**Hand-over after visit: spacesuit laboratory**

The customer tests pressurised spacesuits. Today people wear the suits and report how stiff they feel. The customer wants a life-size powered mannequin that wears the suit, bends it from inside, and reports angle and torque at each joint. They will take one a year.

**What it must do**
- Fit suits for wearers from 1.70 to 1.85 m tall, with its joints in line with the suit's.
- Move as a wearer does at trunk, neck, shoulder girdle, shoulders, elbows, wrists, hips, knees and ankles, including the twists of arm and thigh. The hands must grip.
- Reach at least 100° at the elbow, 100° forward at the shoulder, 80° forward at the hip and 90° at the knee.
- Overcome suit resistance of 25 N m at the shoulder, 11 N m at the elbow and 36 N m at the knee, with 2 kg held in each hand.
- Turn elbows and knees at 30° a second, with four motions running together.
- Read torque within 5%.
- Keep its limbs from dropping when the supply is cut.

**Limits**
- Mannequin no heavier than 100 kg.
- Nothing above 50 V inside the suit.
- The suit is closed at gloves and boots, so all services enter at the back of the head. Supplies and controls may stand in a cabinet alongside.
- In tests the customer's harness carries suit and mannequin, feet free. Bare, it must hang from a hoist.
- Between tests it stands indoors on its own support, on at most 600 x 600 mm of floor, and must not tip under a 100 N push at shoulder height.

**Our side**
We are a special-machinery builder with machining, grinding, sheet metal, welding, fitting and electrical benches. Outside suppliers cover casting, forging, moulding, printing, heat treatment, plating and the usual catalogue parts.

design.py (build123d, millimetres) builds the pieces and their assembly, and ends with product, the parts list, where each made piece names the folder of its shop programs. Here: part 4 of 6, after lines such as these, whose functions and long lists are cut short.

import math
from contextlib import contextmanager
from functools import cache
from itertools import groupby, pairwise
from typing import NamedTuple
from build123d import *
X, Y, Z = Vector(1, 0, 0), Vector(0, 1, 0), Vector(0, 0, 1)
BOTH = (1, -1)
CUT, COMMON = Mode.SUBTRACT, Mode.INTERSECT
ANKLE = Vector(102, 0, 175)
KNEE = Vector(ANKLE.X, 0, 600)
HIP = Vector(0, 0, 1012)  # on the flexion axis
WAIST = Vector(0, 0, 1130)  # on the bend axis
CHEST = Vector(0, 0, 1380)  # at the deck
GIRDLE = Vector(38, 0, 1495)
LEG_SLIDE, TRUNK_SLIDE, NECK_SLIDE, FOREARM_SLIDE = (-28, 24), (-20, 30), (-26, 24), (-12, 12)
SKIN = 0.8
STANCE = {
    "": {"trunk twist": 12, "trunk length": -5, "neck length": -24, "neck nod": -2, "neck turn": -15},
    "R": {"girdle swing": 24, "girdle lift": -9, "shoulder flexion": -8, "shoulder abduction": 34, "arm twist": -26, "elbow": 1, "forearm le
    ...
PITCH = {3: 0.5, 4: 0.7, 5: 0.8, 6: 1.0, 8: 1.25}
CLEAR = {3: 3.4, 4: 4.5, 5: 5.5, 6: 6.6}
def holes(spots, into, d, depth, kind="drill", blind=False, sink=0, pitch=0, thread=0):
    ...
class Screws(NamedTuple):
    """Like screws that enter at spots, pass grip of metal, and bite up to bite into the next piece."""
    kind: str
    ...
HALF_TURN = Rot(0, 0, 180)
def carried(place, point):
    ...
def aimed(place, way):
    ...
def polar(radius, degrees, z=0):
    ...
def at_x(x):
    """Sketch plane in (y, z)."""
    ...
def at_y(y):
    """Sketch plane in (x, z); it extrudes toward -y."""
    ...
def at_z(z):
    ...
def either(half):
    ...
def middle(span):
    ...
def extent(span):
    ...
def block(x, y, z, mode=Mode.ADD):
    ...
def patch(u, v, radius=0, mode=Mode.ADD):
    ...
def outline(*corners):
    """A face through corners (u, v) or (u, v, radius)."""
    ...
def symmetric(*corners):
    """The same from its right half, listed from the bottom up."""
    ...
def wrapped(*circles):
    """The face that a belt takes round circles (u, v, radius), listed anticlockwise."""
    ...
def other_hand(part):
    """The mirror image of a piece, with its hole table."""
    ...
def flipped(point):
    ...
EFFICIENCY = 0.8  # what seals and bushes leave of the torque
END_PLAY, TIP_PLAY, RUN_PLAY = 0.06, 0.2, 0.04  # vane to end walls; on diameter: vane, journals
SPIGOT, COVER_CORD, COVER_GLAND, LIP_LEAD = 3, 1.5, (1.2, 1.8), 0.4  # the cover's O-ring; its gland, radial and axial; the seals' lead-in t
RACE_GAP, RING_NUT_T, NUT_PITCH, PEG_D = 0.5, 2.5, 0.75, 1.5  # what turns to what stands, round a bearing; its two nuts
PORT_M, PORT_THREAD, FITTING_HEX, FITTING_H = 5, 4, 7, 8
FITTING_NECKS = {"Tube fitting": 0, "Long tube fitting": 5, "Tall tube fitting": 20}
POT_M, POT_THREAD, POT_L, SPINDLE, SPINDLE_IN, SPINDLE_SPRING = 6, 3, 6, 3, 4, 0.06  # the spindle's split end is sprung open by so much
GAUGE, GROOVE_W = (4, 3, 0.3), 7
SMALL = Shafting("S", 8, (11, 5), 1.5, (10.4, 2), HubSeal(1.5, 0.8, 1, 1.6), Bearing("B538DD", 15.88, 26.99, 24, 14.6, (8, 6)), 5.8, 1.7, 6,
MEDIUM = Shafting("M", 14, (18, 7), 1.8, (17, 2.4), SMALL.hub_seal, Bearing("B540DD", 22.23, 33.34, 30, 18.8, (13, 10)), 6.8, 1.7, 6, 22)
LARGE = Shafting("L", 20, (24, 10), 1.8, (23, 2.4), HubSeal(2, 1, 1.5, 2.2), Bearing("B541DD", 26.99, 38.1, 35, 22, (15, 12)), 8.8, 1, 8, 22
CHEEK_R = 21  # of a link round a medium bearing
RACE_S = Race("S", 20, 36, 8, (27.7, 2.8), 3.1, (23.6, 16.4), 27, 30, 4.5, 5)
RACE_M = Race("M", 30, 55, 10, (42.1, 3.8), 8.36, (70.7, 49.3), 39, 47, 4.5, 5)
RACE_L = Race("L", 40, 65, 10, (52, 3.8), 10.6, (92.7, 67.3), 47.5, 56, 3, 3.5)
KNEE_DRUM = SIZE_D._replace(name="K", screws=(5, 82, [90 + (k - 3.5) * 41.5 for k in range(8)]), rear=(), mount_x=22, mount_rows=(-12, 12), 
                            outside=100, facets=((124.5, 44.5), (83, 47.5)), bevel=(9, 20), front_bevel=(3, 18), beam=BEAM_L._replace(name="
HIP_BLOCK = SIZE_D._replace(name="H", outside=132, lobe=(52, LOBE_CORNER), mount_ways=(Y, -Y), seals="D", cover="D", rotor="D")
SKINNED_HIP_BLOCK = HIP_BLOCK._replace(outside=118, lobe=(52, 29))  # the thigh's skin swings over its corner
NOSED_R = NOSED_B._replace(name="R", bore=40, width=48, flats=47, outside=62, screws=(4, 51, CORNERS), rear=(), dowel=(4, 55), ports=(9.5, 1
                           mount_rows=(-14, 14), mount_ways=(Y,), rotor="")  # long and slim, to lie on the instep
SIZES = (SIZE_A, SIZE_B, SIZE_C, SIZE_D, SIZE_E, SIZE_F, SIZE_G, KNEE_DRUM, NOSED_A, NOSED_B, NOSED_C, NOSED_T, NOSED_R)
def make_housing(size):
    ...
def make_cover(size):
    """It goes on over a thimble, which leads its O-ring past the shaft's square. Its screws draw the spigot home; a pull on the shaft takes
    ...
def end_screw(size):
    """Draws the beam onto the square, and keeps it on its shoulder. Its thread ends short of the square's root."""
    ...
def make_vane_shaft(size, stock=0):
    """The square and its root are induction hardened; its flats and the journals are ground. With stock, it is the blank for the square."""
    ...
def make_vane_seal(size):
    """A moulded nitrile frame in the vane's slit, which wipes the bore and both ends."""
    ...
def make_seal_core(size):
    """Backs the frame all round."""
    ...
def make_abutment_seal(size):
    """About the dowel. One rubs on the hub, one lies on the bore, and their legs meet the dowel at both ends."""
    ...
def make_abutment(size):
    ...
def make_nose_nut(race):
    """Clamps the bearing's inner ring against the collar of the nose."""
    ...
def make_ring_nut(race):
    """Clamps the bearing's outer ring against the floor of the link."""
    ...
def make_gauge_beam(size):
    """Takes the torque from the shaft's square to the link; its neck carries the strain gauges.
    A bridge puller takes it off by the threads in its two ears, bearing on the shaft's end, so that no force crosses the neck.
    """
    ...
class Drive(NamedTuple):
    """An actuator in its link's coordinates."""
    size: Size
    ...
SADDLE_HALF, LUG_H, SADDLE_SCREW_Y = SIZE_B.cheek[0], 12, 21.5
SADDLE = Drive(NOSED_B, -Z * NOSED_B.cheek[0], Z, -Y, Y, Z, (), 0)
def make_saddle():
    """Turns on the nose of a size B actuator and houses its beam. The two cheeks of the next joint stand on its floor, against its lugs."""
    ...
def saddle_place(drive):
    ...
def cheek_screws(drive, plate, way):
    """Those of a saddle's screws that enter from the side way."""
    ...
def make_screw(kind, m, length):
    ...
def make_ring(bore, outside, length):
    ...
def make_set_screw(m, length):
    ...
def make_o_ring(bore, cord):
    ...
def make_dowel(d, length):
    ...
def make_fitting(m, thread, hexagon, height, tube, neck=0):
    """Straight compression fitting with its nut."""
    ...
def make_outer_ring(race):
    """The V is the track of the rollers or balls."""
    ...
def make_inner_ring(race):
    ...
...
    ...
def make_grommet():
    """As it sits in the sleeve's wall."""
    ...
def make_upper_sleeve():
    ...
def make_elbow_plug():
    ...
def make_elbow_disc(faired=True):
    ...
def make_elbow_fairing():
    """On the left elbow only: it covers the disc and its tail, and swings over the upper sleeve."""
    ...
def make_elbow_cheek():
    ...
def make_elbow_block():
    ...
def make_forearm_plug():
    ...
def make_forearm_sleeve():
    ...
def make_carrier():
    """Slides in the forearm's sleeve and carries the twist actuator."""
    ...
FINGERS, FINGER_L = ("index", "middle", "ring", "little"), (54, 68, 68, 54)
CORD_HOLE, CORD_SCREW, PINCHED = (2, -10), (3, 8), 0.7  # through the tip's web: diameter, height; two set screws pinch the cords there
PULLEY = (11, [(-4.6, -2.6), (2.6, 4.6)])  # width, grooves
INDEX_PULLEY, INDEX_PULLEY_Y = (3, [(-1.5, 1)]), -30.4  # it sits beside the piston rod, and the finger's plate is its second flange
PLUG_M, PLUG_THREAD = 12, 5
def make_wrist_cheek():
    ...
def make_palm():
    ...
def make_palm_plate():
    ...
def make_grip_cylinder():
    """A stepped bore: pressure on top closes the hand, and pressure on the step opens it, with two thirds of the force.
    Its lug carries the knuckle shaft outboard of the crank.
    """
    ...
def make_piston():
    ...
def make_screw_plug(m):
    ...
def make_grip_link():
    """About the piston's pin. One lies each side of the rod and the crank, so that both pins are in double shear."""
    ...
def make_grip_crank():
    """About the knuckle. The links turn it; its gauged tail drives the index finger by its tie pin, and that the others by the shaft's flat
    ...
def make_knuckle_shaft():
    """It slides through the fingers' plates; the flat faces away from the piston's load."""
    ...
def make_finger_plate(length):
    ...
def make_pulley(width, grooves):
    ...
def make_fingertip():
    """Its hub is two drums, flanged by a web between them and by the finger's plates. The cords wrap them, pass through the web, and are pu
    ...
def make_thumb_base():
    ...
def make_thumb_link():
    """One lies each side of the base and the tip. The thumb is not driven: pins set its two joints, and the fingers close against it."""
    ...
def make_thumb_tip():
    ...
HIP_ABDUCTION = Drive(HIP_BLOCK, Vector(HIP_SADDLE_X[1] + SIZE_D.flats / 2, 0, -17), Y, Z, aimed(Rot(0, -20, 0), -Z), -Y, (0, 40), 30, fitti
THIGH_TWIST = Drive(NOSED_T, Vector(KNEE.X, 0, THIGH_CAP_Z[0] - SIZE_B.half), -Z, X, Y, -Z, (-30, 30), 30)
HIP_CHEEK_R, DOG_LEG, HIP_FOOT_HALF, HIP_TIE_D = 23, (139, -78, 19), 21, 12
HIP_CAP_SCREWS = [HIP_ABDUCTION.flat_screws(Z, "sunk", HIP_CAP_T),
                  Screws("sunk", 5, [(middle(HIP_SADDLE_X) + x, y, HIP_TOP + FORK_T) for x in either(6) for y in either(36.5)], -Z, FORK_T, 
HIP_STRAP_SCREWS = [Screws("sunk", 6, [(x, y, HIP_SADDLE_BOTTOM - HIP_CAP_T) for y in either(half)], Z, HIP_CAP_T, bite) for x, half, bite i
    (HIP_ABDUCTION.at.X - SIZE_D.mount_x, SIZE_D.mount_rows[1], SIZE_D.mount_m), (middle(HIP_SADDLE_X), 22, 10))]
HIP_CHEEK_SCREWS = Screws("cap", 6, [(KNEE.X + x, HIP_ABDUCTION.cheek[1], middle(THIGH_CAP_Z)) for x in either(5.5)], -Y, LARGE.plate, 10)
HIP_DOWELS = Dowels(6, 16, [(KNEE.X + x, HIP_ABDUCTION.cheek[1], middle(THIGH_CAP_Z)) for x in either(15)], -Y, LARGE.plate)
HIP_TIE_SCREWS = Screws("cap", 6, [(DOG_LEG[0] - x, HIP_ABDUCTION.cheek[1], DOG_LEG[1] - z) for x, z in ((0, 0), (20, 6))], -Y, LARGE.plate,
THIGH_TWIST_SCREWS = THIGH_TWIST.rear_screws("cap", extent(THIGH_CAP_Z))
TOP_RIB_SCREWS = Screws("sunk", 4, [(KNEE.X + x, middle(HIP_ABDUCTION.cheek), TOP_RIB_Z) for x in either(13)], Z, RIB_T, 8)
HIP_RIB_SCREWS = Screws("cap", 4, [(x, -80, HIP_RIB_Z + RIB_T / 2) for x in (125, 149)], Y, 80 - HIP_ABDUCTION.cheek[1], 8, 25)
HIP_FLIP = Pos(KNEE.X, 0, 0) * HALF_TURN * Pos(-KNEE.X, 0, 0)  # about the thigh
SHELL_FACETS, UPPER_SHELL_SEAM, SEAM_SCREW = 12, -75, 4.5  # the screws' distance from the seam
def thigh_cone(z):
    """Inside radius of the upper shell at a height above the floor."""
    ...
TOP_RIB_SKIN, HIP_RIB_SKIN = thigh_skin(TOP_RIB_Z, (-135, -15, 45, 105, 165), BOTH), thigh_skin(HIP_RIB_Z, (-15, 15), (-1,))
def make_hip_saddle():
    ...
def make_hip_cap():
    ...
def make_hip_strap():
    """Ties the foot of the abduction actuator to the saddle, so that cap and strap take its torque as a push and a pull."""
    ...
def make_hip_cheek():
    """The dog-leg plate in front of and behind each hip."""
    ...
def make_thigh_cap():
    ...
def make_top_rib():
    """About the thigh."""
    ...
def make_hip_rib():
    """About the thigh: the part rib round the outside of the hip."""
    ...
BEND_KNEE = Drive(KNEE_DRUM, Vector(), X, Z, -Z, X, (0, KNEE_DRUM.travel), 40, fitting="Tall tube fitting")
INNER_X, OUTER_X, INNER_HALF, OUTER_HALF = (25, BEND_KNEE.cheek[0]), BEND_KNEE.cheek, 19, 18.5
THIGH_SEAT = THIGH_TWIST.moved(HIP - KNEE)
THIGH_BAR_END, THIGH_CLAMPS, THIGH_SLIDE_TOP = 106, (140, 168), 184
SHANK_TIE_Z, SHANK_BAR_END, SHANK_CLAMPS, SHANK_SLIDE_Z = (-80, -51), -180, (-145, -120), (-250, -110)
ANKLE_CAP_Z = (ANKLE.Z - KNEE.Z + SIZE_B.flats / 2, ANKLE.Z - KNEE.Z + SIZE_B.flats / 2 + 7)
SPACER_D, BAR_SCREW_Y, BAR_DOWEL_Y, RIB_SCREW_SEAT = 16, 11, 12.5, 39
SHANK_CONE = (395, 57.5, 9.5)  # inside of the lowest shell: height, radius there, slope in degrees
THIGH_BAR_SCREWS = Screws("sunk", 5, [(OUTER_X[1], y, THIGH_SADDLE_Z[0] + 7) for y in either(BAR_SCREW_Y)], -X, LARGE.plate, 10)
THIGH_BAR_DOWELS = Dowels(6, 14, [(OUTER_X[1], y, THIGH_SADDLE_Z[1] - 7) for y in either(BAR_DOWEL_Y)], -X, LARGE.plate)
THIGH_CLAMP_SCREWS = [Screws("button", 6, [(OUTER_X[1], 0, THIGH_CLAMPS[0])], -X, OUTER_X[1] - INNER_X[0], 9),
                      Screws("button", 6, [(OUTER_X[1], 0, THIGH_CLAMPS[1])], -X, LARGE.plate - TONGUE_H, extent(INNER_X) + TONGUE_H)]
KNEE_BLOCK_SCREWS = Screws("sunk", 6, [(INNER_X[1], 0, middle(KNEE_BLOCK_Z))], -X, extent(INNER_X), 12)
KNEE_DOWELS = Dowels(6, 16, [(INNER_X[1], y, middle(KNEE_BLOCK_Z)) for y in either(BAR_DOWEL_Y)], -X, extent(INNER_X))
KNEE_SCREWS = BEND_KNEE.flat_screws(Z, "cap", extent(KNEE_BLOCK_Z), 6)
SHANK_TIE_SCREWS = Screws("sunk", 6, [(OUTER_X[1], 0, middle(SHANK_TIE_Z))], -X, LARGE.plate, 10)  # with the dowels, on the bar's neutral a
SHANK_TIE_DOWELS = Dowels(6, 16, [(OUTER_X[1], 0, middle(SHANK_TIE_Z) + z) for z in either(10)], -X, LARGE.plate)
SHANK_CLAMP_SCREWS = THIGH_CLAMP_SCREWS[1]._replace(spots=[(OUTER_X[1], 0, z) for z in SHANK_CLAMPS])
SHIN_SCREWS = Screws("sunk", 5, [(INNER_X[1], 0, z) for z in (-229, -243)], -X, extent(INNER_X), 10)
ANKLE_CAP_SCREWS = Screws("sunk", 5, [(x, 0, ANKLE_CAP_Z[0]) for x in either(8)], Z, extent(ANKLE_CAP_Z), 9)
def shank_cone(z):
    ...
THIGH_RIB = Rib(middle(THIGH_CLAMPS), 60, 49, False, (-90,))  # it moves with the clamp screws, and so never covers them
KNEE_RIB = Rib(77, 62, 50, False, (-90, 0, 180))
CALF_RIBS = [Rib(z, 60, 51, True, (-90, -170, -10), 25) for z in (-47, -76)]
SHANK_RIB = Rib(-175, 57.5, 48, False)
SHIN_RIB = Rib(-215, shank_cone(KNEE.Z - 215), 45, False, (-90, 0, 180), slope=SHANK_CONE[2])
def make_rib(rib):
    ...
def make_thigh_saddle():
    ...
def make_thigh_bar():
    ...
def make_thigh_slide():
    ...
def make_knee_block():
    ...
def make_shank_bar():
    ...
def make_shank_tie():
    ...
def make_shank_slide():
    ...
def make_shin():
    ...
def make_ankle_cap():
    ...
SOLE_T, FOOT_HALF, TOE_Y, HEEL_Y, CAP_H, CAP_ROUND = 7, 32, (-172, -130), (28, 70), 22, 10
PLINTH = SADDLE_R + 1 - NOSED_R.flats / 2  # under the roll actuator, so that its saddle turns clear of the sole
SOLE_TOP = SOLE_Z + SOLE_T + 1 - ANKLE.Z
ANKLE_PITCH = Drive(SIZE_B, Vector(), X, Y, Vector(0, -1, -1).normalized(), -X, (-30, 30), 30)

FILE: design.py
ANKLE_ROLL = Drive(NOSED_R, Vector(0, -66 - NOSED_R.cheek[0], SOLE_TOP + PLINTH + NOSED_R.flats / 2), Y, Z, Z, Y, (-15, 15), 30, inverted=True)
PITCH_SCREWS = ANKLE_PITCH.moved(ANKLE - KNEE).flat_screws(Z, "cap", extent(ANKLE_CAP_Z))
ROLL_SCREWS = ANKLE_ROLL.flat_screws(-Z, "sunk", SOLE_T + PLINTH)
TOE_SCREWS, HEEL_SCREWS = (Screws("sunk", 5, [(x, middle(span), SOLE_TOP - SOLE_T) for x in either(14)], Z, SOLE_T, 9) for span in (TOE_Y, HEEL_Y))


def make_ankle_cheek():
    near = ANKLE_ROLL.at.Y + ANKLE_ROLL.cheek[1]
    low, high = (ANKLE_ROLL.at.Z + z for z in either(SADDLE_SCREW_Y + 2.5))
    with BuildPart() as cheek:
        with BuildSketch(at_x(ANKLE_PITCH.cheek[0])):
            add(wrapped((0, 0, CHEEK_R), (near + 3, high, 3), (near + 3, low, 3), (near + LUG_H - 3, low, 3)))
        extrude(amount=MEDIUM.plate)
        ANKLE_PITCH.seat()
        cheek_screws(ANKLE_ROLL, MEDIUM.plate, X).clearance()
    return cheek.part


def footprint():
    return symmetric((FOOT_HALF, TOE_Y[0], 22), (FOOT_HALF, HEEL_Y[1], 28))


def make_sole():
    with BuildPart() as sole:
        with BuildSketch(at_z(SOLE_TOP)):
            add(footprint())
        extrude(amount=-SOLE_T)
        with BuildSketch(at_z(SOLE_TOP)):
            patch(either(NOSED_R.mount_x + 5.5), (ANKLE_ROLL.at.Y - NOSED_R.half, ANKLE_ROLL.at.Y + NOSED_R.mouth), 3)
        extrude(amount=PLINTH)
        for screws in (ROLL_SCREWS, TOE_SCREWS, HEEL_SCREWS):
            screws.clearance()
    return sole.part


def make_foot_cap(span, screws):
    with BuildPart() as cap:
        with BuildSketch(at_z(SOLE_TOP)):
            add(footprint())
        extrude(amount=CAP_H)
        fillet(cap.edges().group_by(Axis.Z)[-1], CAP_ROUND)
        block(either(2 * FOOT_HALF), span, (SOLE_TOP, 0), COMMON)
        screws.threads()
    return cap.part


def make_toe_cap():
    return make_foot_cap(TOE_Y, TOE_SCREWS)


def make_heel_cap():
    return make_foot_cap(HEEL_Y, HEEL_SCREWS)


# ---------------------------------------------------------------- skin of the left leg, about the knee
SEAM = 1  # open butt seams: with its screws out, a shell springs open and comes off without taking the leg apart
UPPER_SHELL_Z, UPPER_SHELL_ROLL = (125, 406), 52
UPPER_SHELL_EDGE = [(-95, 274), (-62, 278), (-30, 300), (-10, 338), (6, 368), (40, 389), (95, 404)]  # seen from the front
KNEE_SHELL_Z, KNEE_WEDGE = (-5, 155), 55
CALF_SHELL_Z, CALF_WEDGE, KNEE_WINDOW = (-228, 10), 52, (25, -24)
SHIN_SHELL_Z, SHIN_SHELL_ROLL = (-372, SHANK_CONE[0] - KNEE.Z), 24


def skin_of(core, cutters, seam):
    """Sheet wrapped on what the cutters leave of core's wall, open at the angle seam."""
    whole = core.bounding_box()
    wall = Shell([face for face in core.faces() if abs(face.normal_at().Z) < 0.5])
    gap = Rot(0, 0, seam) * Solid.make_box(200, SEAM, whole.size.Z + 2, Plane((0, -SEAM / 2, whole.min.Z - 1)))
    return Solid.thicken(Shell(wall.cut(gap, *cutters).faces()), SKIN)


def bumped_cone(radius_at, span, roll, turn):
    """A cone as the rolls make it: SHELL_FACETS bends of one radius, with narrow flats between."""
    with BuildPart() as cone:
        for z in (span[0] - 5, span[1] + 5):
            with BuildSketch(at_z(z)):
                RegularPolygon(radius_at(KNEE.Z + z), SHELL_FACETS, major_radius=False, rotation=turn + 180 / SHELL_FACETS)
        loft(ruled=True)
        fillet([edge for edge in cone.edges() if edge.bounding_box().size.Z > 1], roll)
    return cone.solid()


def outside_of(span):
    return [Solid.make_box(300, 300, 100, Plane((-150, -150, z))) for z in (span[0] - 100, span[1])]


def knee_wedge(angle):
    """What must stay open behind the knee, up to angle above or below it."""
    return extrude(at_x(0) * outline((0, 0), *[tuple(polar(400, a))[:2] for a in (angle + 180, -math.copysign(90, angle), 0, angle)]), amount=100, both=True)


def make_upper_thigh_shell():
    with BuildSketch(at_y(0)) as scooped:
        with BuildLine():
            Spline(*UPPER_SHELL_EDGE)
            Polyline(UPPER_SHELL_EDGE[-1], (UPPER_SHELL_EDGE[-1][0], 450), (UPPER_SHELL_EDGE[0][0], 450), UPPER_SHELL_EDGE[0])
        make_face()
    core = bumped_cone(thigh_cone, UPPER_SHELL_Z, UPPER_SHELL_ROLL, UPPER_SHELL_SEAM)
    cutters = [outside_of(UPPER_SHELL_Z)[0], extrude(scooped.sketch, amount=120, both=True)]
    with BuildPart() as shell:
        add(skin_of(core, cutters, UPPER_SHELL_SEAM))
        for screws in TOP_RIB_SKIN + HIP_RIB_SKIN:
            skin_hole(screws.moved(Z * (HIP.Z - KNEE.Z)))
    return shell.part


def skin_hole(screws):
    holes([spot - screws.into * 0.5 for spot in screws.spots], screws.into, CLEAR[3], SKIN + 1)


def round_core(radius, span):
    return Solid.make_cylinder(radius, extent(span) + 10, Plane((0, 0, span[0] - 5), x_dir=Y, z_dir=Z))


def make_knee_shell():
    cutters = [*outside_of(KNEE_SHELL_Z), knee_wedge(KNEE_WEDGE)]
    with BuildPart() as shell:
        add(skin_of(round_core(KNEE_RIB.outside, KNEE_SHELL_Z), cutters, 90))
        for screws in KNEE_RIB.skin_screws():
            skin_hole(screws.moved(Z * KNEE_RIB.z))
    return shell.part


def make_calf_shell():
    window = extrude(at_y(0) * symmetric((KNEE_WINDOW[0], KNEE_WINDOW[1], 4), (KNEE_WINDOW[0], 50)), amount=100)
    cutters = [*outside_of(CALF_SHELL_Z), knee_wedge(-CALF_WEDGE), window]
    with BuildPart() as shell:
        add(skin_of(round_core(CALF_RIBS[0].outside, CALF_SHELL_Z), cutters, 90))
        for rib in CALF_RIBS:
            for screws in rib.skin_screws():
                skin_hole(screws.moved(Z * rib.z))
    return shell.part


def make_shin_shell():
    core = bumped_cone(shank_cone, SHIN_SHELL_Z, SHIN_SHELL_ROLL, 90)
    cutters = outside_of(SHIN_SHELL_Z)
    with BuildPart() as shell:
        add(skin_of(core, cutters, 90))
        for screws in SHIN_RIB.skin_screws():
            skin_hole(screws.moved(Z * SHIN_RIB.z))
    return shell.part


# ---------------------------------------------------------------- list of pieces
ALUMINIUM, SHEET, ALLOY_STEEL, STAINLESS, MILD_STEEL = "aluminium 6061-T6", "aluminium 5052-H32", "alloy steel 42CrMo4", "stainless steel 303", "mild steel S235"
STRONG_ALUMINIUM, STEEL = "aluminium 7075-T6", "steel C45"  # 42CrMo4 is bought quenched and tempered
FINISH = {ALUMINIUM: "aluminium", STRONG_ALUMINIUM: "aluminium", STEEL: "zinc steel", SHEET: "aluminium", ALLOY_STEEL: "blackened steel", STAINLESS: "stainless steel",
          MILD_STEEL: "black paint"}
HEAD_PAINT = "#a9b2ba paint"
LINED = {"material": "steel strip with bronze and PTFE lining", "finish": "tin-plated steel"}
TUBE_D, HOSE_D, LEAD_D, COIL_LEAD_D, TENDON_D = 3.2, 8, 2, 1.6, 0.8
COIL_LEAD_L = VALVE_H + 3 - VALVE_LEAD.Z  # straight, from the coil out of the valve's cap


class Piece(NamedTuple):
    make: object
    args: tuple
    entry: dict
    even: str  # the axis across which it is symmetric, so that it serves on either side; "" if it is handed


PIECES = {}


def made(name, make, *args, material=ALUMINIUM, finish=None, even="X", **more):
    """A piece that several actuators share is that of the first."""
    entry = {"folder": name.lower().replace(" ", "_"), "material": material, "finish": finish or FINISH.get(material, material), **more}
    PIECES.setdefault(name, Piece(make, args, entry, even))


def handed(name, make, *args, **more):
    made(name + " left", make, *args, even="", **more)
    made(name + " right", make_right, make, *args, even="", **more)


def make_right(make, *args):
    return other_hand(make(*args))


def bought(name, what, make, *args, **more):
    PIECES[name] = Piece(make, args, {"bought": what, **more}, "X")
    return name


def male_thread(d, pitch, length):
    return [{"male": True, "d": d, "pitch": pitch, "from": [0, 0, 0], "to": [0, 0, -length]}]


def female_thread(d, pitch, length):
    return [{"male": False, "d": d, "pitch": pitch, "from": [0, 0, 0], "to": [0, 0, length]}]


def screw_piece(kind, m, length):
    name, standard = {"cap": ("Cap screw", "ISO4762"), "sunk": ("Countersunk screw", "ISO10642"), "button": ("Button screw", "ISO7380")}[kind]
    return bought(f"{name} M{m}x{length}", f"{standard} M{m}x{length}", make_screw, kind, m, length, finish="blackened steel")


def o_ring(bore, cord):
    """Those on the shafts are ordered at 90 Shore, the rest at 70."""
    return bought(f"O-ring {bore:g}x{cord}", f"ORING {bore:g}x{cord}", make_o_ring, bore, cord, material="rubber NBR")


def dowel(d, length):
    return bought(f"Dowel {d}x{length}", f"hardened dowel pin {d} m6 x {length}, DIN 6325", make_dowel, d, length, material="hardened steel", finish="ground steel")


def wrapped_bush(bore, outside, length):
    return bought(f"Wrapped bush {bore}x{length}", f"wrapped composite bush {bore} x {outside} x {length}, PTFE lined", make_ring, bore, outside, length, **LINED)


def nose_thread(size):
    ends = (size.nose, size.cheek[0] + size.race.top - NUT_PITCH)
    return [{"male": True, "d": size.race.bore, "pitch": NUT_PITCH, "from": [0, 0, ends[0]], "to": [0, 0, ends[1]]}]


def seat_thread(drive):
    ends = [list(drive.along(drive.cheek[0] + z)) for z in (0, RING_NUT_T + 1)]
    return [{"male": False, "d": drive.size.race.thread, "pitch": NUT_PITCH, "from": ends[0], "to": ends[1]}]


for size in SIZES:
    plating, inner = {"material": ALLOY_STEEL, "finish": "blackened steel" if size.name == "C" else "zinc steel"}, size.seals or size.name
    made(f"Actuator housing {size.name}", make_housing, size, **plating)
    made(size.cover_name, make_cover, size, **({"material": "brass C360", "finish": "brass"} if size is KNEE_DRUM else plating),
         **({"threads": nose_thread(size)} if size.race else {}))
    (handed if size.travel else made)(f"Vane shaft {size.rotor or size.name}", make_vane_shaft, size, material=ALLOY_STEEL, finish="bright steel")
    made(f"Vane seal {inner}", make_vane_seal, size, material="rubber NBR", finish="black rubber")
    made(f"Seal core {inner}", make_seal_core, size, material="brass C260", finish="brass")
    made(f"Abutment seal {inner}", make_abutment_seal, size, material="rubber NBR", finish="black rubber")
    made(f"Abutment {inner}", make_abutment, size, material="brass C360", finish="brass")
    made(size.beam_name, make_gauge_beam, size, material=ALLOY_STEEL, finish="zinc steel")
made("Actuator housing H left", make_housing, SKINNED_HIP_BLOCK, material=ALLOY_STEEL, finish="zinc steel", even="")
made("Actuator housing H right", make_right, make_housing, HIP_BLOCK, material=ALLOY_STEEL, finish="zinc steel", even="")
for race in (RACE_S, RACE_M, RACE_L):
    made(f"Nose nut {race.name}", make_nose_nut, race, material=ALLOY_STEEL, threads=female_thread(race.bore, NUT_PITCH, race.nut))
    made(f"Ring nut {race.name}", make_ring_nut, race, material=ALLOY_STEEL, threads=male_thread(race.thread, NUT_PITCH, -RING_NUT_T))
    what = f"crossed roller bearing {race.bore} x {race.outside} x {race.width}, split outer ring, {race.kilonewtons} kN"
    for ring, make, grams in zip(("outer", "inner"), (make_outer_ring, make_inner_ring), race.grams):
        bought(f"Bearing {race.name} {ring} ring", what, make, race, material="bearing steel", finish="ground steel", grams=grams)
for shaft in (SMALL, MEDIUM, LARGE):
    # Bushes and hub seals are tight in their seats: they are drawn at the seat's size, and bushes as shortened
    bought(f"Shaft bush {shaft.name}", f"solid bronze bush {shaft.d} x {shaft.bush[0]} x {shaft.bush[1]}, CuSn8", make_ring, shaft.d, *shaft.bush,
           material="phosphor bronze", finish="bronze")
    bearing = shaft.bearing
    what = f"airframe ball bearing {bearing.name}, {bearing.bore} x {bearing.outside} x {bearing.width}, full complement, sealed, {bearing.kilonewtons} kN"
    bought(f"Link bearing {shaft.name} outer ring", what, make_outer_ring, bearing, material="bearing steel", finish="ground steel", grams=bearing.grams[0])
    bought(f"Link bearing {shaft.name} inner ring", what, make_inner_ring, bearing.inner, material="bearing steel", finish="ground steel", grams=bearing.grams[1])
    ring = (shaft.bush[0], shaft.bush[0] + 2 * shaft.hub_seal.width, shaft.hub_seal.thickness)
    bought(f"Hub seal {shaft.name}", "solid PTFE ring {:g} x {:g} x {:g}, glass-filled".format(*ring), make_ring, *ring, material="PTFE", finish="white plastic")
for d, grams in ((SMALL.pot, 4), (LARGE.pot, 9)):
    what = f"servo potentiometer {d} mm, 5 kohm conductive plastic, 340 degrees, 10 V, split spindle with a zeroing slot"
    bought(f"Potentiometer {d}", what, make_pot_case, d, material="aluminium", finish="aluminium", grams=grams, threads=male_thread(POT_M, 1, POT_THREAD))
    bought(f"Potentiometer {d} spindle", what, make_pot_spindle, material="stainless steel", finish="stainless steel", grams=0.5)
bought("Strain gauge", "foil strain gauge with terminal pad, half bridge, 2 x 350 ohm, 5 V", make_strain_gauge, material="polyimide", finish="#a5622a plastic", grams=0.02)
for name, neck in FITTING_NECKS.items():
    bought(name, f"compression fitting M5 for 3.2 mm nylon tube, {FITTING_H + neck} high, 140 bar, with seal", make_fitting, PORT_M, PORT_THREAD, FITTING_HEX, FITTING_H,
           TUBE_D, neck, material="brass", finish="brass", grams=2.5 + 0.2 * neck, threads=male_thread(PORT_M, PITCH[PORT_M], PORT_THREAD))
bought("Hose fitting", "compression fitting M10x1 for 8 mm hose, 140 bar, with seal", make_fitting, *HOSE_FITTING, material="aluminium", finish="#1f6fb0 paint",
       grams=6, threads=male_thread(GALLERY_M, GALLERY_PITCH, HOSE_FITTING[1]))
bought("Voice coil", "voice-coil actuator 11 x 9.5 on a centring flexure, 0.5 each way, 2 N, 24 V 0.2 A, with leads", make_voice_coil, material="steel", finish="zinc steel",
       grams=5)
bought("Sealing washer", "copper sealing ring DIN 7603 A 20 x 24 x 1.5", make_ring, VALVE_M + 0.2, VALVE_D - 0.1, VALVE_WASHER, material="copper", finish="copper")
bought("Cavity plug", "cavity plug M20x1, with seals", make_cavity_plug, material="steel", finish="zinc steel", grams=70, threads=male_thread(VALVE_M, 1, VALVE_THREAD))
for name, m, grams in (("Cylinder plug", PLUG_M, 6), ("Gallery plug", GALLERY_M, 4.5)):
    bought(name, f"screw plug M{m}x1 with seal", make_screw_plug, m, material="steel", finish="zinc steel", grams=grams, threads=male_thread(m, 1, PLUG_THREAD))
for name, keying in SOCKETS.items():
    bought(name, f"high-density circular socket, 55 ways, keyed at {keying} degrees, jam nut M20x1, with backshell, 50 V 3 A a contact", make_socket, keying,
           material="aluminium", finish="aluminium", grams=22, threads=male_thread(SOCKET_M, 1, SOCKET_THREAD))
bought("Tag board", "solder tag board, 2 x 10 tags, 50 V 2 A", make_tag_board, material="phenolic with tinned brass tags", finish="#8a5a2b plastic", grams=1.5)
for name, (m, hexagon) in UNIONS.items():
    bought(name, f"bulkhead union M{m}x1 for 8 mm hose at both ends, 140 bar", make_union, m, hexagon, material="aluminium", finish="#1f6fb0 paint", grams=m - 2,
           threads=male_thread(m, 1, UNION_THREAD))
for m, flats in ((SOCKET_M, 23), *[(m, m + 4) for m, _ in UNIONS.values()]):
    bought(f"Lock nut M{m}", f"thin panel nut M{m}x1", make_lock_nut, m, flats, material="brass", finish="brass", threads=female_thread(m, 1, NUT_T))
bought("Set screw M3x8", "ISO4026 M3x8", make_set_screw, *CORD_SCREW, finish="blackened steel")
bought("Grommet", "nitrile grommet for a 26 mm hole, wall 3", make_grommet, material="rubber NBR", finish="black rubber")
bought("Threaded insert", "knurled brass insert M3 for plastics", make_ring, 3, *INSERT, material="brass", finish="brass",
       threads=female_thread(3, PITCH[3], INSERT[1]))

made("Stand base", make_stand_base, material=MILD_STEEL)
made("Stand post", make_stand_post, material=MILD_STEEL)
made("Stand arm", make_stand_arm, material=MILD_STEEL)
made("Pelvis web", make_pelvis_web, material=STEEL, even="")
made("Pelvis web right", make_right_web, material=STEEL, even="")
made("Pelvis spacer", make_standoff, 2 * WEB_X[0])
made("Pelvis top", make_pelvis_top, material=STEEL)
made("Pelvis cover", make_pelvis_cover, material=SHEET)
made("Pelvis tab", make_pelvis_tab, material=SHEET)
made("Tube guide", make_tube_guide)
made("Waist cheek", make_waist_cheek, material=STEEL)
made("Waist plate", make_waist_plate, material=STEEL)
made("Bulkhead", make_bulkhead)
made("Waist ring", make_waist_ring)
made("Trunk post", make_trunk_post)
handed("Valve manifold", make_manifold)
made("Valve body", make_valve_body, material=STAINLESS, threads=male_thread(VALVE_M, 1, VALVE_THREAD))
made("Valve sleeve", make_valve_sleeve, material=ALLOY_STEEL, finish="bright steel")
made("Valve spool", make_valve_spool, material="stainless steel 420", finish="ground steel")
made("Trunk slide", make_trunk_slide)
made("Junction block", make_junction_block)
made("Chest rib", make_chest_rib)
made("Twist cradle", make_twist_cradle)
made("Standoff", make_standoff, CHEST_RIB_Z[0] - CRADLE_Z[1])
made("Deck", make_deck, threads=seat_thread(TWIST))
made("Chest beam", make_chest_beam)
made("Sternum", make_sternum)
made("Spine plate", make_sternum, False)
made("Bridge", make_bridge)
made("Neck cheek", make_neck_cheek)
made("Neck tie", make_tie_rod, NECK_TIE[2], 2 * NOD.cheek[0], 4, 8)
made("Neck block", make_neck_block)
made("Head plate", make_head_plate, threads=seat_thread(TURN))
made("Oil header", make_oil_header)
made("Head shell", make_head_shell, material="PA12", finish=HEAD_PAINT)
made("Face section", make_face_section, material="PA12", finish=HEAD_PAINT)
made("Saddle", make_saddle, threads=seat_thread(SADDLE))
made("Girdle saddle", make_girdle_saddle, threads=seat_thread(SADDLE))
made("Lift cheek", make_lift_cheek, material=STRONG_ALUMINIUM)
made("Collar strap", make_collar_strap, material=STRONG_ALUMINIUM, even="Y")
made("Panel rib", make_panel_rib)
made("Chest panel", make_chest_panel, material=SHEET, finish="#4a545e paint")
made("Shoulder saddle", make_shoulder_saddle, even="Y", threads=seat_thread(SHOULDER_SEAT))
handed("Shoulder cap", make_shoulder_cap, material=STRONG_ALUMINIUM)
handed("Shoulder disc", make_shoulder_disc)
handed("Shoulder cheek", make_shoulder_cheek, material=STRONG_ALUMINIUM)
made("Shoulder yoke", make_shoulder_yoke)
handed("Arm top", make_arm_top)
made("Barrel cover", make_barrel_cover, material=SHEET, even="")
made("Barrel cover right", make_right, make_barrel_cover, material=SHEET, even="")
made("Arm saddle", make_arm_saddle, even="Y", threads=seat_thread(ARM_SEAT))
made("Upper arm sleeve", make_upper_sleeve)
handed("Elbow plug", make_elbow_plug)
made("Elbow disc left", make_elbow_disc, even="")
made("Elbow disc right", make_right, make_elbow_disc, False, even="")
made("Disc pin", make_disc_pin, material=STAINLESS)
made("Elbow fairing", make_elbow_fairing, material="PA12", finish="#c3c6ca paint", even="")
made("Elbow cheek", make_elbow_cheek, even="Y")
made("Elbow block", make_elbow_block, even="Y")
made("Forearm plug", make_forearm_plug, even="Y")
made("Forearm sleeve", make_forearm_sleeve, even="Y")
made("Twist carrier", make_carrier, even="Y")
made("Wrist cheek", make_wrist_cheek, material="stainless steel 304", finish="stainless steel")
handed("Palm", make_palm)
made("Palm plate", make_palm_plate, material="stainless steel 304", finish="#b5a888 paint")
handed("Grip cylinder", make_grip_cylinder, material=STAINLESS)
made("Grip piston", make_piston, material=STAINLESS)
made("Grip crank", make_grip_crank, material=ALLOY_STEEL, finish="zinc steel", even="Y")
made("Grip link", make_grip_link, material="stainless steel 420", finish="stainless steel")
made("Knuckle shaft", make_knuckle_shaft, material=ALLOY_STEEL, finish="ground steel")
made("Finger plate short", make_finger_plate, min(FINGER_L), material=ALLOY_STEEL, finish="zinc steel")
made("Finger plate long", make_finger_plate, max(FINGER_L), material=ALLOY_STEEL, finish="zinc steel")
made("Tendon pulley", make_pulley, *PULLEY, material=STAINLESS)
made("Index pulley", make_pulley, *INDEX_PULLEY, material=STAINLESS)
made("Fingertip", make_fingertip, even="Y")
made("Thumb base", make_thumb_base, even="Z")
made("Thumb link", make_thumb_link, material="stainless steel 304", finish="stainless steel", even="Y")
made("Thumb tip", make_thumb_tip, even="Y")
made("Hip saddle", make_hip_saddle, material=STEEL, even="Y", threads=seat_thread(HIP_FLEX))
made("Hip cap", make_hip_cap, material=STEEL, even="Y")
made("Hip strap", make_hip_strap, material=STEEL, even="Y")
made("Hip cheek", make_hip_cheek, material=STEEL, even="")
made("Hip cheek right", make_right, make_hip_cheek, material=STEEL, even="")
made("Hip tie", make_tie_rod, HIP_TIE_D, 2 * HIP_ABDUCTION.cheek[0], HIP_TIE_SCREWS.m, HIP_TIE_SCREWS.bite)
made("Thigh cap", make_thigh_cap, material=STEEL)
made("Top rib", make_top_rib)
handed("Hip rib", make_hip_rib)
made("Thigh saddle", make_thigh_saddle, threads=seat_thread(THIGH_SEAT))
made("Thigh bar", make_thigh_bar, even="Y")
made("Thigh slide", make_thigh_slide, even="Y")
made("Thigh spacer", make_tie_rod, SPACER_D, 2 * INNER_X[0], 6, 9)
made("Knee block", make_knee_block)
made("Shank bar", make_shank_bar, even="Y")
made("Shank tie", make_shank_tie)
made("Shank slide", make_shank_slide, even="Y")
made("Shin", make_shin)
made("Ankle cap", make_ankle_cap)
made("Thigh rib", make_rib, THIGH_RIB)
made("Knee rib", make_rib, KNEE_RIB)
made("Calf rib", make_rib, CALF_RIBS[0])
made("Shank rib", make_rib, SHANK_RIB)
made("Shin rib", make_rib, SHIN_RIB)
handed("Ankle cheek", make_ankle_cheek)
made("Sole", make_sole)
made("Toe cap", make_toe_cap)
made("Heel cap", make_heel_cap)
made("Upper thigh shell", make_upper_thigh_shell, material=SHEET)
made("Knee shell", make_knee_shell, material=SHEET)
made("Calf shell", make_calf_shell, material=SHEET)
made("Shin shell", make_shin_shell, material=SHEET)


@cache
def shape(name):
    return PIECES[name].make(*PIECES[name].args)


# ---------------------------------------------------------------- putting it together
PLACES, BODIES, JOINS, JOINTS, DRIVES, LOOPS, COUPLES, TOOLS = {}, {}, [], [], [], [], [], []
BENCHES = [[]]  # the steps of the product, and of the groups that are being built aside
LINKS, MOUTHS, TAGS = {}, {}, {}  # where tubes end; where a lead may be soldered on


class Station(NamedTuple):
    """A point of a tube or lead, on the body that holds it there."""
    body: str
    at: Vector
    way: Vector = None


def listed(vector):
    return [round(v, 5) for v in vector]


def copies(name):
    return [place * shape(name) for place in PLACES[name]]


def turned_over(name):
    """The move that gives a symmetric piece's mirror image."""
    even, centre = PIECES[name].even, shape(name).bounding_box().center()
    return {"": Pos(), "X": Pos(-2 * round(centre.X, 3), 0, 0), "Y": Pos(0, 2 * centre.Y, 0) * HALF_TURN, "Z": Pos(0, 0, 2 * centre.Z) * Rot(0, 180, 0)}[even]

class Link(NamedTuple):
    """A body in its stance, with the origin that its pieces are drawn about. The right side is the left one mirrored."""
    body: str
    side: str = ""
    origin: Vector = Vector()
    pose: Location = Location()

    def about(self, origin):
        return self._replace(origin=origin)

    def toward(self, side):
        """The same body of the trunk, as the limb of one side sees it."""
        seen = Plane(flipped(self.pose.position), x_dir=-flipped(aimed(self.pose, X)), z_dir=flipped(aimed(self.pose, Z))).location
        return self._replace(side=side, pose=seen if side == "R" else self.pose)

    def point(self, point):
        point = carried(self.pose, self.origin + point)
        return flipped(point) if self.side == "R" else point

    def way(self, way):
        return self.point(way) - self.point(Vector())

    def named(self, name):
        return f"{ {'L': 'left ', 'R': 'right '}.get(self.side, '') }{name}"

    def copy(self, name, place=Location()):
        if name not in PIECES:
            name += {"L": " left", "R": " right"}[self.side]
        at, x, z = self.point(place.position), self.way(aimed(place, X)), self.way(aimed(place, Z))
        placed = Plane(at, x_dir=-x, z_dir=z).location * turned_over(name) if self.side == "R" else Plane(at, x_dir=x, z_dir=z).location
        PLACES.setdefault(name, []).append(placed)
        BODIES.setdefault(self.body, []).append(f"{name}-{len(PLACES[name])}")
        return BODIES[self.body][-1]

    def step(self, names, way, travel):
        BENCHES[-1].append({"put": names, **({"from": listed(self.way(way)), "travel": travel} if BENCHES[-1] else {})})
        return names

    def put(self, name, way=Z, place=Location(), travel=30):
        return self.step([self.copy(name, place)], way, travel)[0]

    def put_at(self, name, spots, way, travel=30):
        """Copies whose own z points back along the way that they come."""
        return self.step([self.copy(name, Plane(Vector(spot), z_dir=way).location) for spot in spots], way, travel)

    def station(self, at, way):
        return Station(self.body, self.point(at), self.way(way))

    def plumb(self, name, fitting, spots, way):
        self.put_at(fitting, spots, way, 12)
        height = FITTING_H + FITTING_NECKS[fitting] if fitting in FITTING_NECKS else HOSE_FITTING[3]
        MOUTHS[self.named(name)] = [self.station(spot + way * height, -way) for spot in spots]
        return MOUTHS[self.named(name)]

    def gauges(self, name, beam, places):
        """Each place has its z out of the gauge, and its x toward the beam's open side."""
        for place in places:
            out, along = aimed(place, Z), aimed(place, X)
            JOINS.append([self.put("Strain gauge", out, place * Rot(0, 0, 90), 10), beam, "glue"])
            pad = place.position + out * GAUGE[2]
            TAGS.setdefault(self.named(name + " gauge"), []).extend([self.station(pad, -out), self.station(pad + out * LEAD_D / 2, -along)])

    def fasten(self, *patterns, reach=0):
        names = []
        for s in patterns:
            names += self.put_at(screw_piece(s.kind, s.m, s.length), [Vector(spot) + s.into * s.sunk for spot in s.spots], -s.into, s.length + s.sunk + 1 + reach)
        return names

    def pin(self, plates, patterns):
        """Each plate's dowels, once its screws hold it."""
        for plate, dowels in zip(plates, patterns):
            spots = [Vector(spot) + dowels.into * dowels.length for spot in dowels.spots]
            JOINS.extend([name, plate, "press"] for name in self.put_at(dowel(dowels.d, dowels.length), spots, -dowels.into, dowels.length + 1))

    @contextmanager
    def aside(self, name, way, travel=40):
        BENCHES.append([])
        yield
        steps = BENCHES.pop()
        BENCHES[-1].append({"group": self.named(name), "steps": steps})
        first = not any("put" in step for step in BENCHES[-1])
        BENCHES[-1].append({"put": ["@" + self.named(name)], **({} if first else {"from": listed(self.way(way)), "travel": travel})})

    def joined(self, name, body, kind, at, axis, span, value=None, **more):
        """The next link, on a hinge or slide that stands at value."""
        value = STANCE[self.side].get(name, 0) if value is None else value
        centre = Pos(self.origin + at)
        move = Pos(axis * value) if kind == "slide" else centre * Location((0, 0, 0), tuple(axis), value) * centre.inverse()
        child = LINKS[self.named(body)] = self._replace(body=self.named(body), pose=self.pose * move)
        more |= {"range": [round(v - value, 3) for v in span]} if span else {}
        sense = -1 if kind == "hinge" and self.side == "R" else 1
        JOINTS.append({"name": self.named(name), "type": kind, "on": self.body, "moves": child.body, "at": listed(self.point(at)),
                       "axis": listed(self.way(axis) * sense), **more})
        return child

    def slide(self, name, body, at, axis, span):
        return self.joined(name, body, "slide", at, axis, span), JOINTS[-1]


def locked(joint, screws, slotted):
    """A length adjuster: its screws clamp the slotted piece, and meet the ends of the slot."""
    joint["holds_by"] = [screws[0], slotted]


class Joint:
    """A powered axis: its actuator, the link plates that ride on it, and its gauge beam."""

    def __init__(self, name, parent, body, drive):
        self.name, self.drive, self.size = name, drive, drive.size
        self.child = parent.joined(name, body, "hinge", drive.at, drive.axis, drive.range)
        self.entry = JOINTS[-1]
        self.case, self.rotor = (self.child, parent) if drive.inverted else (parent, self.child)
        self.bosses, self.inner_rings, self.plates = {}, {}, {}  # by their end

    def vane(self):
        """Of the four ways that the square allows, that which faces away from the ports at half travel."""
        drive = self.drive
        half_travel = Location((0, 0, 0), tuple(drive.axis), middle(drive.range) * (-1 if drive.inverted else 1))
        ways = [aimed(drive.arm_place() * Rot(0, 0, 90 * k - self.size.travel / 2), Y) for k in range(4)]
        return min(ways, key=lambda way: round(aimed(half_travel, way).dot(drive.ports), 6))

    def end_wall(self, wall, end, travel):
        """What goes into the housing (-1) or the cover from the chamber's side: shaft seal, bush and hub seal."""
        size, shaft, seal, case, way = self.size, self.size.shaft, self.size.shaft.hub_seal, self.case, self.drive.out * -end
        hub, gland = (size.width - END_PLAY) / 2, size.width / 2 + seal.depth

        def put(name, z):
            return case.put(name, way, Plane(self.drive.along(end * z), z_dir=way).location, travel)

        put(o_ring(shaft.d, shaft.cord), middle((size.bush_end, size.seal_end)))
        JOINS.append([put(f"Shaft bush {shaft.name}", size.bush_end), wall, "press"])
        put(o_ring(size.hub - 2 * seal.cord, seal.cord), middle((hub + seal.thickness, gland)))
        put(f"Hub seal {shaft.name}", hub + seal.thickness)

    def actuator(self, way=Z, travel=40):
        drive, size, case, rotor = self.drive, self.size, self.case, self.rotor
        out, place, deep, inner = drive.out, drive.place, 2 * size.nose + 20, size.seals or size.name
        turning, foot = drive._replace(arm=self.vane()).arm_place(), -Z * size.dowel[1] / 2
        with case.aside(self.name + " actuator", way, travel):
            housing = case.put(f"Actuator housing {size.name}", out, place)
            self.end_wall(housing, -1, deep)
            self.shaft = rotor.put(f"Vane shaft {size.rotor or size.name}", out, turning, deep)
            with rotor.aside(self.name + " vane seal", out, deep):
                rotor.put(f"Seal core {inner}", out, turning)
                seal = rotor.put(f"Vane seal {inner}", aimed(turning, X), turning, 5)
            with case.aside(self.name + " abutment", out, deep):
                abutment = case.put(f"Abutment {inner}", out, place)
                JOINS.append([case.put(dowel(*size.dowel), out, place * Pos(size.dowel_at + foot), deep), abutment, "press"])
                for turn in (Pos(), HALF_TURN):
                    case.put(f"Abutment seal {inner}", aimed(place * turn, Y), place * Pos(size.dowel_at) * turn)
            for stop in size.stops:
                case.put(dowel(*size.dowel), out, place * Pos(stop + foot), deep)
            with case.aside(self.name + " cover", out, deep):
                cover = case.put(size.cover_name, out, place * Pos(0, 0, size.half - PIECES[size.cover_name].args[0].half))
                self.end_wall(cover, 1, 20)
                case.put(o_ring(size.bore, COVER_CORD), -out, place * Pos(0, 0, size.mouth - COVER_GLAND[1] / 2), 10)
            JOINS.append([cover, housing, "press"])
            self.bosses = {1: cover, -1: housing}
            self.seat_rings()
            case.fasten(size.cover_screws().moved(place))
            case.plumb(self.name, drive.fitting, [carried(place, spot) for spot in size.port_spots()], drive.ports)
            potentiometer(self.name, case, rotor, self.shaft, size.shaft.pot, drive.along(-size.tail), -out)
        self.entry["holds_by"] = [seal, housing]  # the closed valve locks the oil on both sides of the vane, and the seal keeps it there
        DRIVES.append({"joint": case.named(self.name), "by": [housing, self.shaft], "rated": round(EFFICIENCY * size.torque), "peak": round(size.torque),
                       "speed": drive.speed})

    def seat_rings(self):
        """An inner ring is pressed on its boss, whichever of the two is there first."""
        JOINS.extend([self.inner_rings.pop(end), boss, "press"] for end, boss in self.bosses.items() if end in self.inner_rings)

    def plate(self, name, end=1, place=Location()):
        """A link plate with its bearing, on the output end or (-1) the rear boss."""
        drive, beam, race, link, way = self.drive, self.size.beam, self.size.race, self.rotor, self.drive.out * end
        near = Plane(drive.along(end * drive.cheek[0]), z_dir=way).location
        with link.aside(f"{self.name} {'front' if end > 0 else 'rear'} plate", way, 32):
            plate = link.put(name, way, place)
            if race:
                link.step([body.copy(f"Bearing {race.name} {ring} ring", near * Pos(0, 0, RING_NUT_T)) for body, ring in ((link, "outer"), (self.case, "inner"))], -way, 20)
                link.put(f"Ring nut {race.name}", -way, near, 12)
            else:
                shaft = self.size.shaft
                outer, inner = link.step([body.copy(f"Link bearing {shaft.name} {ring} ring", near * Pos(0, 0, z - shaft.gap))
                                          for body, ring, z in ((link, "outer", shaft.bearing.proud), (self.case, "inner", 0))], -way, 12)
                JOINS.append([outer, plate, "press"])
                self.inner_rings[end] = inner
                self.seat_rings()
            if end > 0 and self.size.bushed:
                eye = drive.arm_place(drive.cheek[1] - beam.eye[1]) * Pos(0, beam.reach, 0)
                JOINS.append([link.put(wrapped_bush(beam.pin[0], *beam.eye), way, eye, 32), plate, "press"])
        if race:
            self.case.put(f"Nose nut {race.name}", way, near * Pos(0, 0, race.top), 32)
        self.plates[end] = plate
        return plate

    def disc(self, name):
        """A closed plate on the rear boss, and the pin in its middle."""
        drive, plate = self.drive, self.plate(name, -1)
        JOINS.append([self.rotor.put("Disc pin", -drive.out, drive.arm_place(-drive.cheek[0] - DISC_T), 6), plate, "press"])

    def beam(self):
        drive, size, beam, link = self.drive, self.size, self.size.beam, self.rotor
        place, neck = drive.arm_place(size.shoulder), size.inset + beam.thickness / 2
        tip = drive.arm_place(drive.cheek[1] - beam.pin[2]) * Pos(0, beam.reach, 0)
        with link.aside(self.name + " beam", drive.out, 34):
            cantilever = link.put(size.beam_name, drive.out, place)
            if size.bushed:
                pin = link.put(dowel(*beam.pin[:2]), drive.out, tip)
            link.gauges(self.name, cantilever, [place * Plane((s * beam.neck / 2, beam.gauge_at, neck), x_dir=Z, z_dir=X * s).location for s in BOTH])
        link.fasten(end_screw(size).moved(drive.arm_place()))
        if not size.bushed:  # through beam and link together, once the beam is on its shoulder
            pin = link.put(dowel(*beam.pin[:2]), drive.out, tip, beam.pin[1] + 1)
            JOINS.append([pin, self.plates[1], "press"])
        JOINS.extend([[pin, cantilever, "press"], [cantilever, self.shaft, "press"]])


def potentiometer(name, case, rotor, shaft, d, at, way):
    place = Plane(at, z_dir=way).location
    _, spindle = case.step([case.copy(f"Potentiometer {d}", place), rotor.copy(f"Potentiometer {d} spindle", place)], way, 14)
    JOINS.append([spindle, shaft, "press"])  # by its own spring; it is zeroed at half travel, on the bench
    rim = [case.station(carried(place, polar(0.35 * d, a, POT_L - 0.4)), -aimed(place, polar(1, a))) for a in range(0, 360, 45)]
    TAGS[case.named(name + " potentiometer")] = [*rim, case.station(carried(place, (d / 4, 0, POT_L)), -way)]


def build_pelvis(pelvis):
    bend = Joint("trunk bend", pelvis.about(WAIST), "waist", BEND)
    hips = [Joint("hip flexion", pelvis.toward(side), "hip", HIP_FLEX) for side in "LR"]
    bend.actuator()
    pelvis.put("Pelvis top", -Z)
    pelvis.fasten(BEND_SCREWS)
    for hip, web in zip(hips, ("Pelvis web", "Pelvis web right")):
        with hip.case.aside("pelvis half", -Z):
            hip.actuator()
            hip.case.put(web, -X)
            hip.case.fasten(WEB_SCREWS)
    pelvis.put("Pelvis spacer", Y, Plane(Vector(PELVIS_TIE.spots[0]) - X * PELVIS_TIE.grip, z_dir=X).location)
    pelvis.fasten(*PELVIS_TOP_SCREWS, PELVIS_TIE)
    with pelvis.aside("pelvis front", -Y, 60):
        pelvis.put("Pelvis cover")
        pelvis.put("Tube guide", -Y)
        pelvis.fasten(GUIDE_SCREWS)
    pelvis.put("Pelvis tab", -Y)
    pelvis.fasten(PELVIS_COVER_SCREWS, TAB_SCREW)
    return bend, hips


def build_leg(flexion):
    hip, skinned = flexion.child, flexion.child.side == "L"
    flexion.plate("Hip saddle")
    flexion.beam()
    abduction = Joint("hip abduction", hip, "hip yoke", HIP_ABDUCTION)
    with hip.aside("hip block", X):
        abduction.actuator()
        hip.put("Hip cap")
        hip.fasten(HIP_CAP_SCREWS[0])
    hip.fasten(HIP_CAP_SCREWS[1])
    hip.put("Hip strap", -Z)
    hip.fasten(*HIP_STRAP_SCREWS)
    yoke = abduction.child
    back, front = ("Hip cheek", "Hip cheek right")[::1 if skinned else -1]
    cheeks = [abduction.plate(back), abduction.plate(front, -1, HALF_TURN)]
    abduction.beam()
    twist = Joint("thigh twist", yoke, "thigh", THIGH_TWIST)
    with yoke.aside("thigh top", -Z, 60):
        twist.actuator()
        yoke.put("Thigh cap")
        yoke.fasten(THIGH_TWIST_SCREWS)
    yoke.fasten(HIP_CHEEK_SCREWS, HIP_CHEEK_SCREWS.moved(HIP_FLIP))
    yoke.pin(cheeks, (HIP_DOWELS, HIP_DOWELS.moved(HIP_FLIP)))
    for x, _, z in HIP_TIE_SCREWS.spots[::-1]:
        yoke.put("Hip tie", X, Pos(x, 0, z) * Rot(90, 0, 0), 60)
    yoke.fasten(HIP_TIE_SCREWS, HIP_TIE_SCREWS._replace(spots=[(x, -y, z) for x, y, z in HIP_TIE_SCREWS.spots], into=Y))
    yoke.put("Hip rib", X, Pos(KNEE.X, 0, 0), 70)
    yoke.put("Top rib", -Z, Pos(KNEE.X, 0, 0))
    yoke.fasten(HIP_RIB_SCREWS, TOP_RIB_SCREWS, TOP_RIB_SCREWS.moved(HIP_FLIP))
    twist.plate("Thigh saddle", 1, Pos(KNEE - HIP))
    twist.beam()

    thigh = twist.child.about(KNEE)
    bars = side_bars(thigh, "Thigh bar", THIGH_BAR_SCREWS)
    thigh.pin(bars, THIGH_BAR_DOWELS.both_sides())
    lower, adjuster = thigh.slide("thigh length", "lower thigh", Z * THIGH_CLAMPS[0], -Z, LEG_SLIDE)
    knee = Joint("knee", lower, "shank", BEND_KNEE)
    with lower.aside("knee unit", -Z, 100):
        knee.actuator()
        lower.put("Knee block")
        lower.fasten(KNEE_SCREWS)
        lower.pin(side_bars(lower, "Thigh slide", KNEE_BLOCK_SCREWS), KNEE_DOWELS.both_sides())
        lower.put("Thigh spacer", -Y, Pos(0, 0, THIGH_CLAMPS[0]) * Rot(0, 90, 0))
        fit_rib(lower, "Knee rib", KNEE_RIB, 130, Z)
        fit_rib(lower, "Thigh rib", THIGH_RIB, 50, Z)
    locked(adjuster, lower.fasten(*[s for screws in THIGH_CLAMP_SCREWS for s in screws.both_sides()]), bars[0])

    shank = knee.child
    bars = [knee.plate("Shank bar"), knee.plate("Shank bar", -1, HALF_TURN)]
    shank.put("Shank tie", -Y, travel=45)
    shank.fasten(*SHANK_TIE_SCREWS.both_sides())
    shank.pin(bars, SHANK_TIE_DOWELS.both_sides())
    knee.beam()
    for rib in CALF_RIBS:
        fit_rib(shank, "Calf rib", rib, 150)
    shin, adjuster = shank.slide("shank length", "shin", Z * SHANK_CLAMPS[0], -Z, LEG_SLIDE)
    pitch = Joint("ankle pitch", shin.about(ANKLE), "ankle", ANKLE_PITCH)
    with shin.aside("shin unit", -Z, 90):
        shin.put("Shin")
        side_bars(shin, "Shank slide", SHIN_SCREWS)
        fit_rib(shin, "Shank rib", SHANK_RIB, 80, Z)
        fit_rib(shin, "Shin rib", SHIN_RIB, 190)
        if skinned:
            shin.put("Shin shell", -Z, travel=200)
            shin.fasten(*[s.moved(Z * SHIN_RIB.z) for s in SHIN_RIB.skin_screws()])
        shin.put("Ankle cap", -Z)
        shin.fasten(ANKLE_CAP_SCREWS)
        pitch.actuator(-Z)
        shin.fasten(PITCH_SCREWS)
    locked(adjuster, shin.fasten(*SHANK_CLAMP_SCREWS.both_sides()), bars[0])
    if skinned:
        yoke.put("Upper thigh shell", -Z, Pos(KNEE - HIP), 870)
        yoke.fasten(*[s.moved(X * KNEE.X) for s in TOP_RIB_SKIN + HIP_RIB_SKIN])
        lower.put("Knee shell", -Z, travel=630)
        lower.fasten(*[s.moved(Z * KNEE_RIB.z) for s in KNEE_RIB.skin_screws()])
        shank.put("Calf shell", -Z, travel=490)
        shank.fasten(*[s.moved(Z * rib.z) for rib in CALF_RIBS for s in rib.skin_screws()])

    roll = Joint("ankle roll", pitch.child, "foot", ANKLE_ROLL)
    foot = roll.child
    cheeks = ("Ankle cheek left", "Ankle cheek right")[::1 if skinned else -1]
    pitch.plate(cheeks[0])
    pitch.plate(cheeks[1], -1)
    pitch.beam()
    with foot.aside("foot unit", -Y, 60):
        roll.actuator()
        roll.plate("Saddle", 1, saddle_place(ANKLE_ROLL))
        roll.beam()
        foot.put("Sole", -Z)
        foot.put("Toe cap", -Y)
        foot.fasten(ROLL_SCREWS, TOE_SCREWS)
    pitch.child.fasten(*[cheek_screws(ANKLE_ROLL, MEDIUM.plate, X * s) for s in BOTH])
    foot.put("Heel cap", Y, travel=50)
    foot.fasten(HEEL_SCREWS)


def side_bars(link, name, screws):
    bars = [link.put(name, X, travel=20), link.put(name, -X, HALF_TURN, 20)]
    link.fasten(*screws.both_sides())
    return bars


def fit_rib(link, name, rib, travel, way=-Z):
    link.put(name, way, Pos(0, 0, rib.z), travel)
    link.fasten(rib.screws.moved(Z * rib.z))


def build_valve(bank, name, cavity):
    out = aimed(cavity, Z)
    with bank.aside(name, out):
        body = bank.put("Valve body", out, cavity)
        liner = bank.put("Valve sleeve", -out, cavity, 40)
        with bank.aside(name + " spool", -out, 25):
            coil = bank.put("Voice coil", out, cavity)
            spool = bank.put("Valve spool", out, cavity, 5)
        JOINS.extend([[liner, body, "glue"], [coil, body, "glue"], [spool, coil, "glue"]])
        bank.put("Sealing washer", -out, cavity, 35)
        bank.put(o_ring(*VALVE_RING[1:]), -out, cavity * Pos(0, 0, VALVE_RING[0]), 12)


def build_belly(bend):
    waist = bend.child
    lean = Joint("trunk lean", waist, "belly", LEAN)
    belly = lean.child
    cheeks = [bend.plate("Waist cheek"), bend.plate("Waist cheek", -1, HALF_TURN)]
    bend.beam()
    with waist.aside("lean unit", Z):
        lean.actuator()
        waist.put("Waist plate", -Z)
        waist.fasten(LEAN_SCREWS)
    waist.fasten(*WAIST_SCREWS.both_sides())
    waist.pin(cheeks, WAIST_DOWELS.both_sides())
    with belly.aside("waist hoop", Z, 140):
        belly.put("Waist ring")
        for place in POST_PLACES:
            belly.put("Trunk post", Z, place)
            belly.fasten(POST_SCREWS.moved(place))
    lean.plate("Bulkhead")
    lean.plate("Bulkhead", -1, HALF_TURN)
    belly.fasten(*BULKHEAD_SCREWS.both_sides())
    lean.beam()
    for number, (side, place) in enumerate(MANIFOLDS, 1):
        bank, front, count = belly.toward(side), aimed(place, -Y), VALVE_COUNTS[number - 1]
        cavities = [Plane(carried(place, spot), x_dir=Z.cross(front), z_dir=front).location for spot in VALVE_SPOTS]
        with belly.aside(f"valve bank {number}", Z, 160):
            bank.put("Valve manifold", Z, place)
            for k, cavity in enumerate(cavities):
                if k < count:
                    build_valve(bank, f"valve {number}.{k + 1}", cavity)
                else:
                    bank.put("Cavity plug", front, cavity, 40)
            MOUTHS[f"valves {number}"] = bank.plumb("valves", "Tube fitting", [carried(cavity, port) for cavity in cavities[:count] for port in VALVE_PORTS], front)
            MOUTHS[f"coils {number}"] = [bank.station(carried(cavity, VALVE_LEAD + Z * COIL_LEAD_L), -front) for cavity in cavities[:count]]
            bank.put_at("Gallery plug", [carried(place, (0, GALLERY_Y[1], MANIFOLD[2]))], Z, 12)
            MOUTHS[f"bank {number}"] = bank.plumb("bank", "Hose fitting", [carried(place, port) for port in MANIFOLD_PORTS], Z)
        bank.fasten(MANIFOLD_SCREWS.moved(place))
    return belly

def build_chest(belly):
    cage, adjuster = belly.slide("trunk length", "rib cage", Z * TRUNK_CLAMPS[0], Z, TRUNK_SLIDE)
    cage = cage.about(CHEST)
    twist = Joint("trunk twist", cage, "chest", TWIST)
    with cage.aside("rib cage unit", Z, 110):
        twist.actuator()
        cage.put("Twist cradle", -Z)
        cage.fasten(CRADLE_SCREWS)
        cage.put_at("Standoff", [(*spot, CRADLE_Z[1]) for spot in STANDOFF_SPOTS], Z)
        cage.put("Chest rib", Z, travel=50)
        cage.fasten(STANDOFF_SCREWS)
        slides = [cage.put("Trunk slide", aimed(place, -Y), place) for place in POST_PLACES]
        junction = cage.put("Junction block", -Y, POST_PLACES[0])
        JOINS.append([cage.put("Tag board", Z, POST_PLACES[0] * Pos(0, -SLIDE_T - JUNCTION[1] / 2, JUNCTION_TOP - TROUGH_DEPTH)), junction, "glue"])
        cage.fasten(JUNCTION_SCREWS.moved(POST_PLACES[0]), *[SLIDE_SCREWS.moved(place) for place in POST_PLACES[1:]])
    locked(adjuster, belly.fasten(*[TRUNK_CLAMP_SCREWS.moved(place) for place in POST_PLACES]), slides[0])
    chest = twist.child
    twist.plate("Deck")
    twist.beam()
    swings = [Joint("girdle swing", chest.toward(side).about(GIRDLE), "girdle", SWING) for side in "RL"]
    with chest.aside("girdle seats", Z, 50):
        chest.put("Chest beam")
        for swing in swings:
            swing.actuator(Y)
        chest.put("Chest beam", Y, HALF_TURN)
        chest.fasten(*[s for screws in SWING_SCREWS for s in screws.both_sides()])
    chest.fasten(*CHEST_BEAM_SCREWS.both_sides())
    return chest, swings
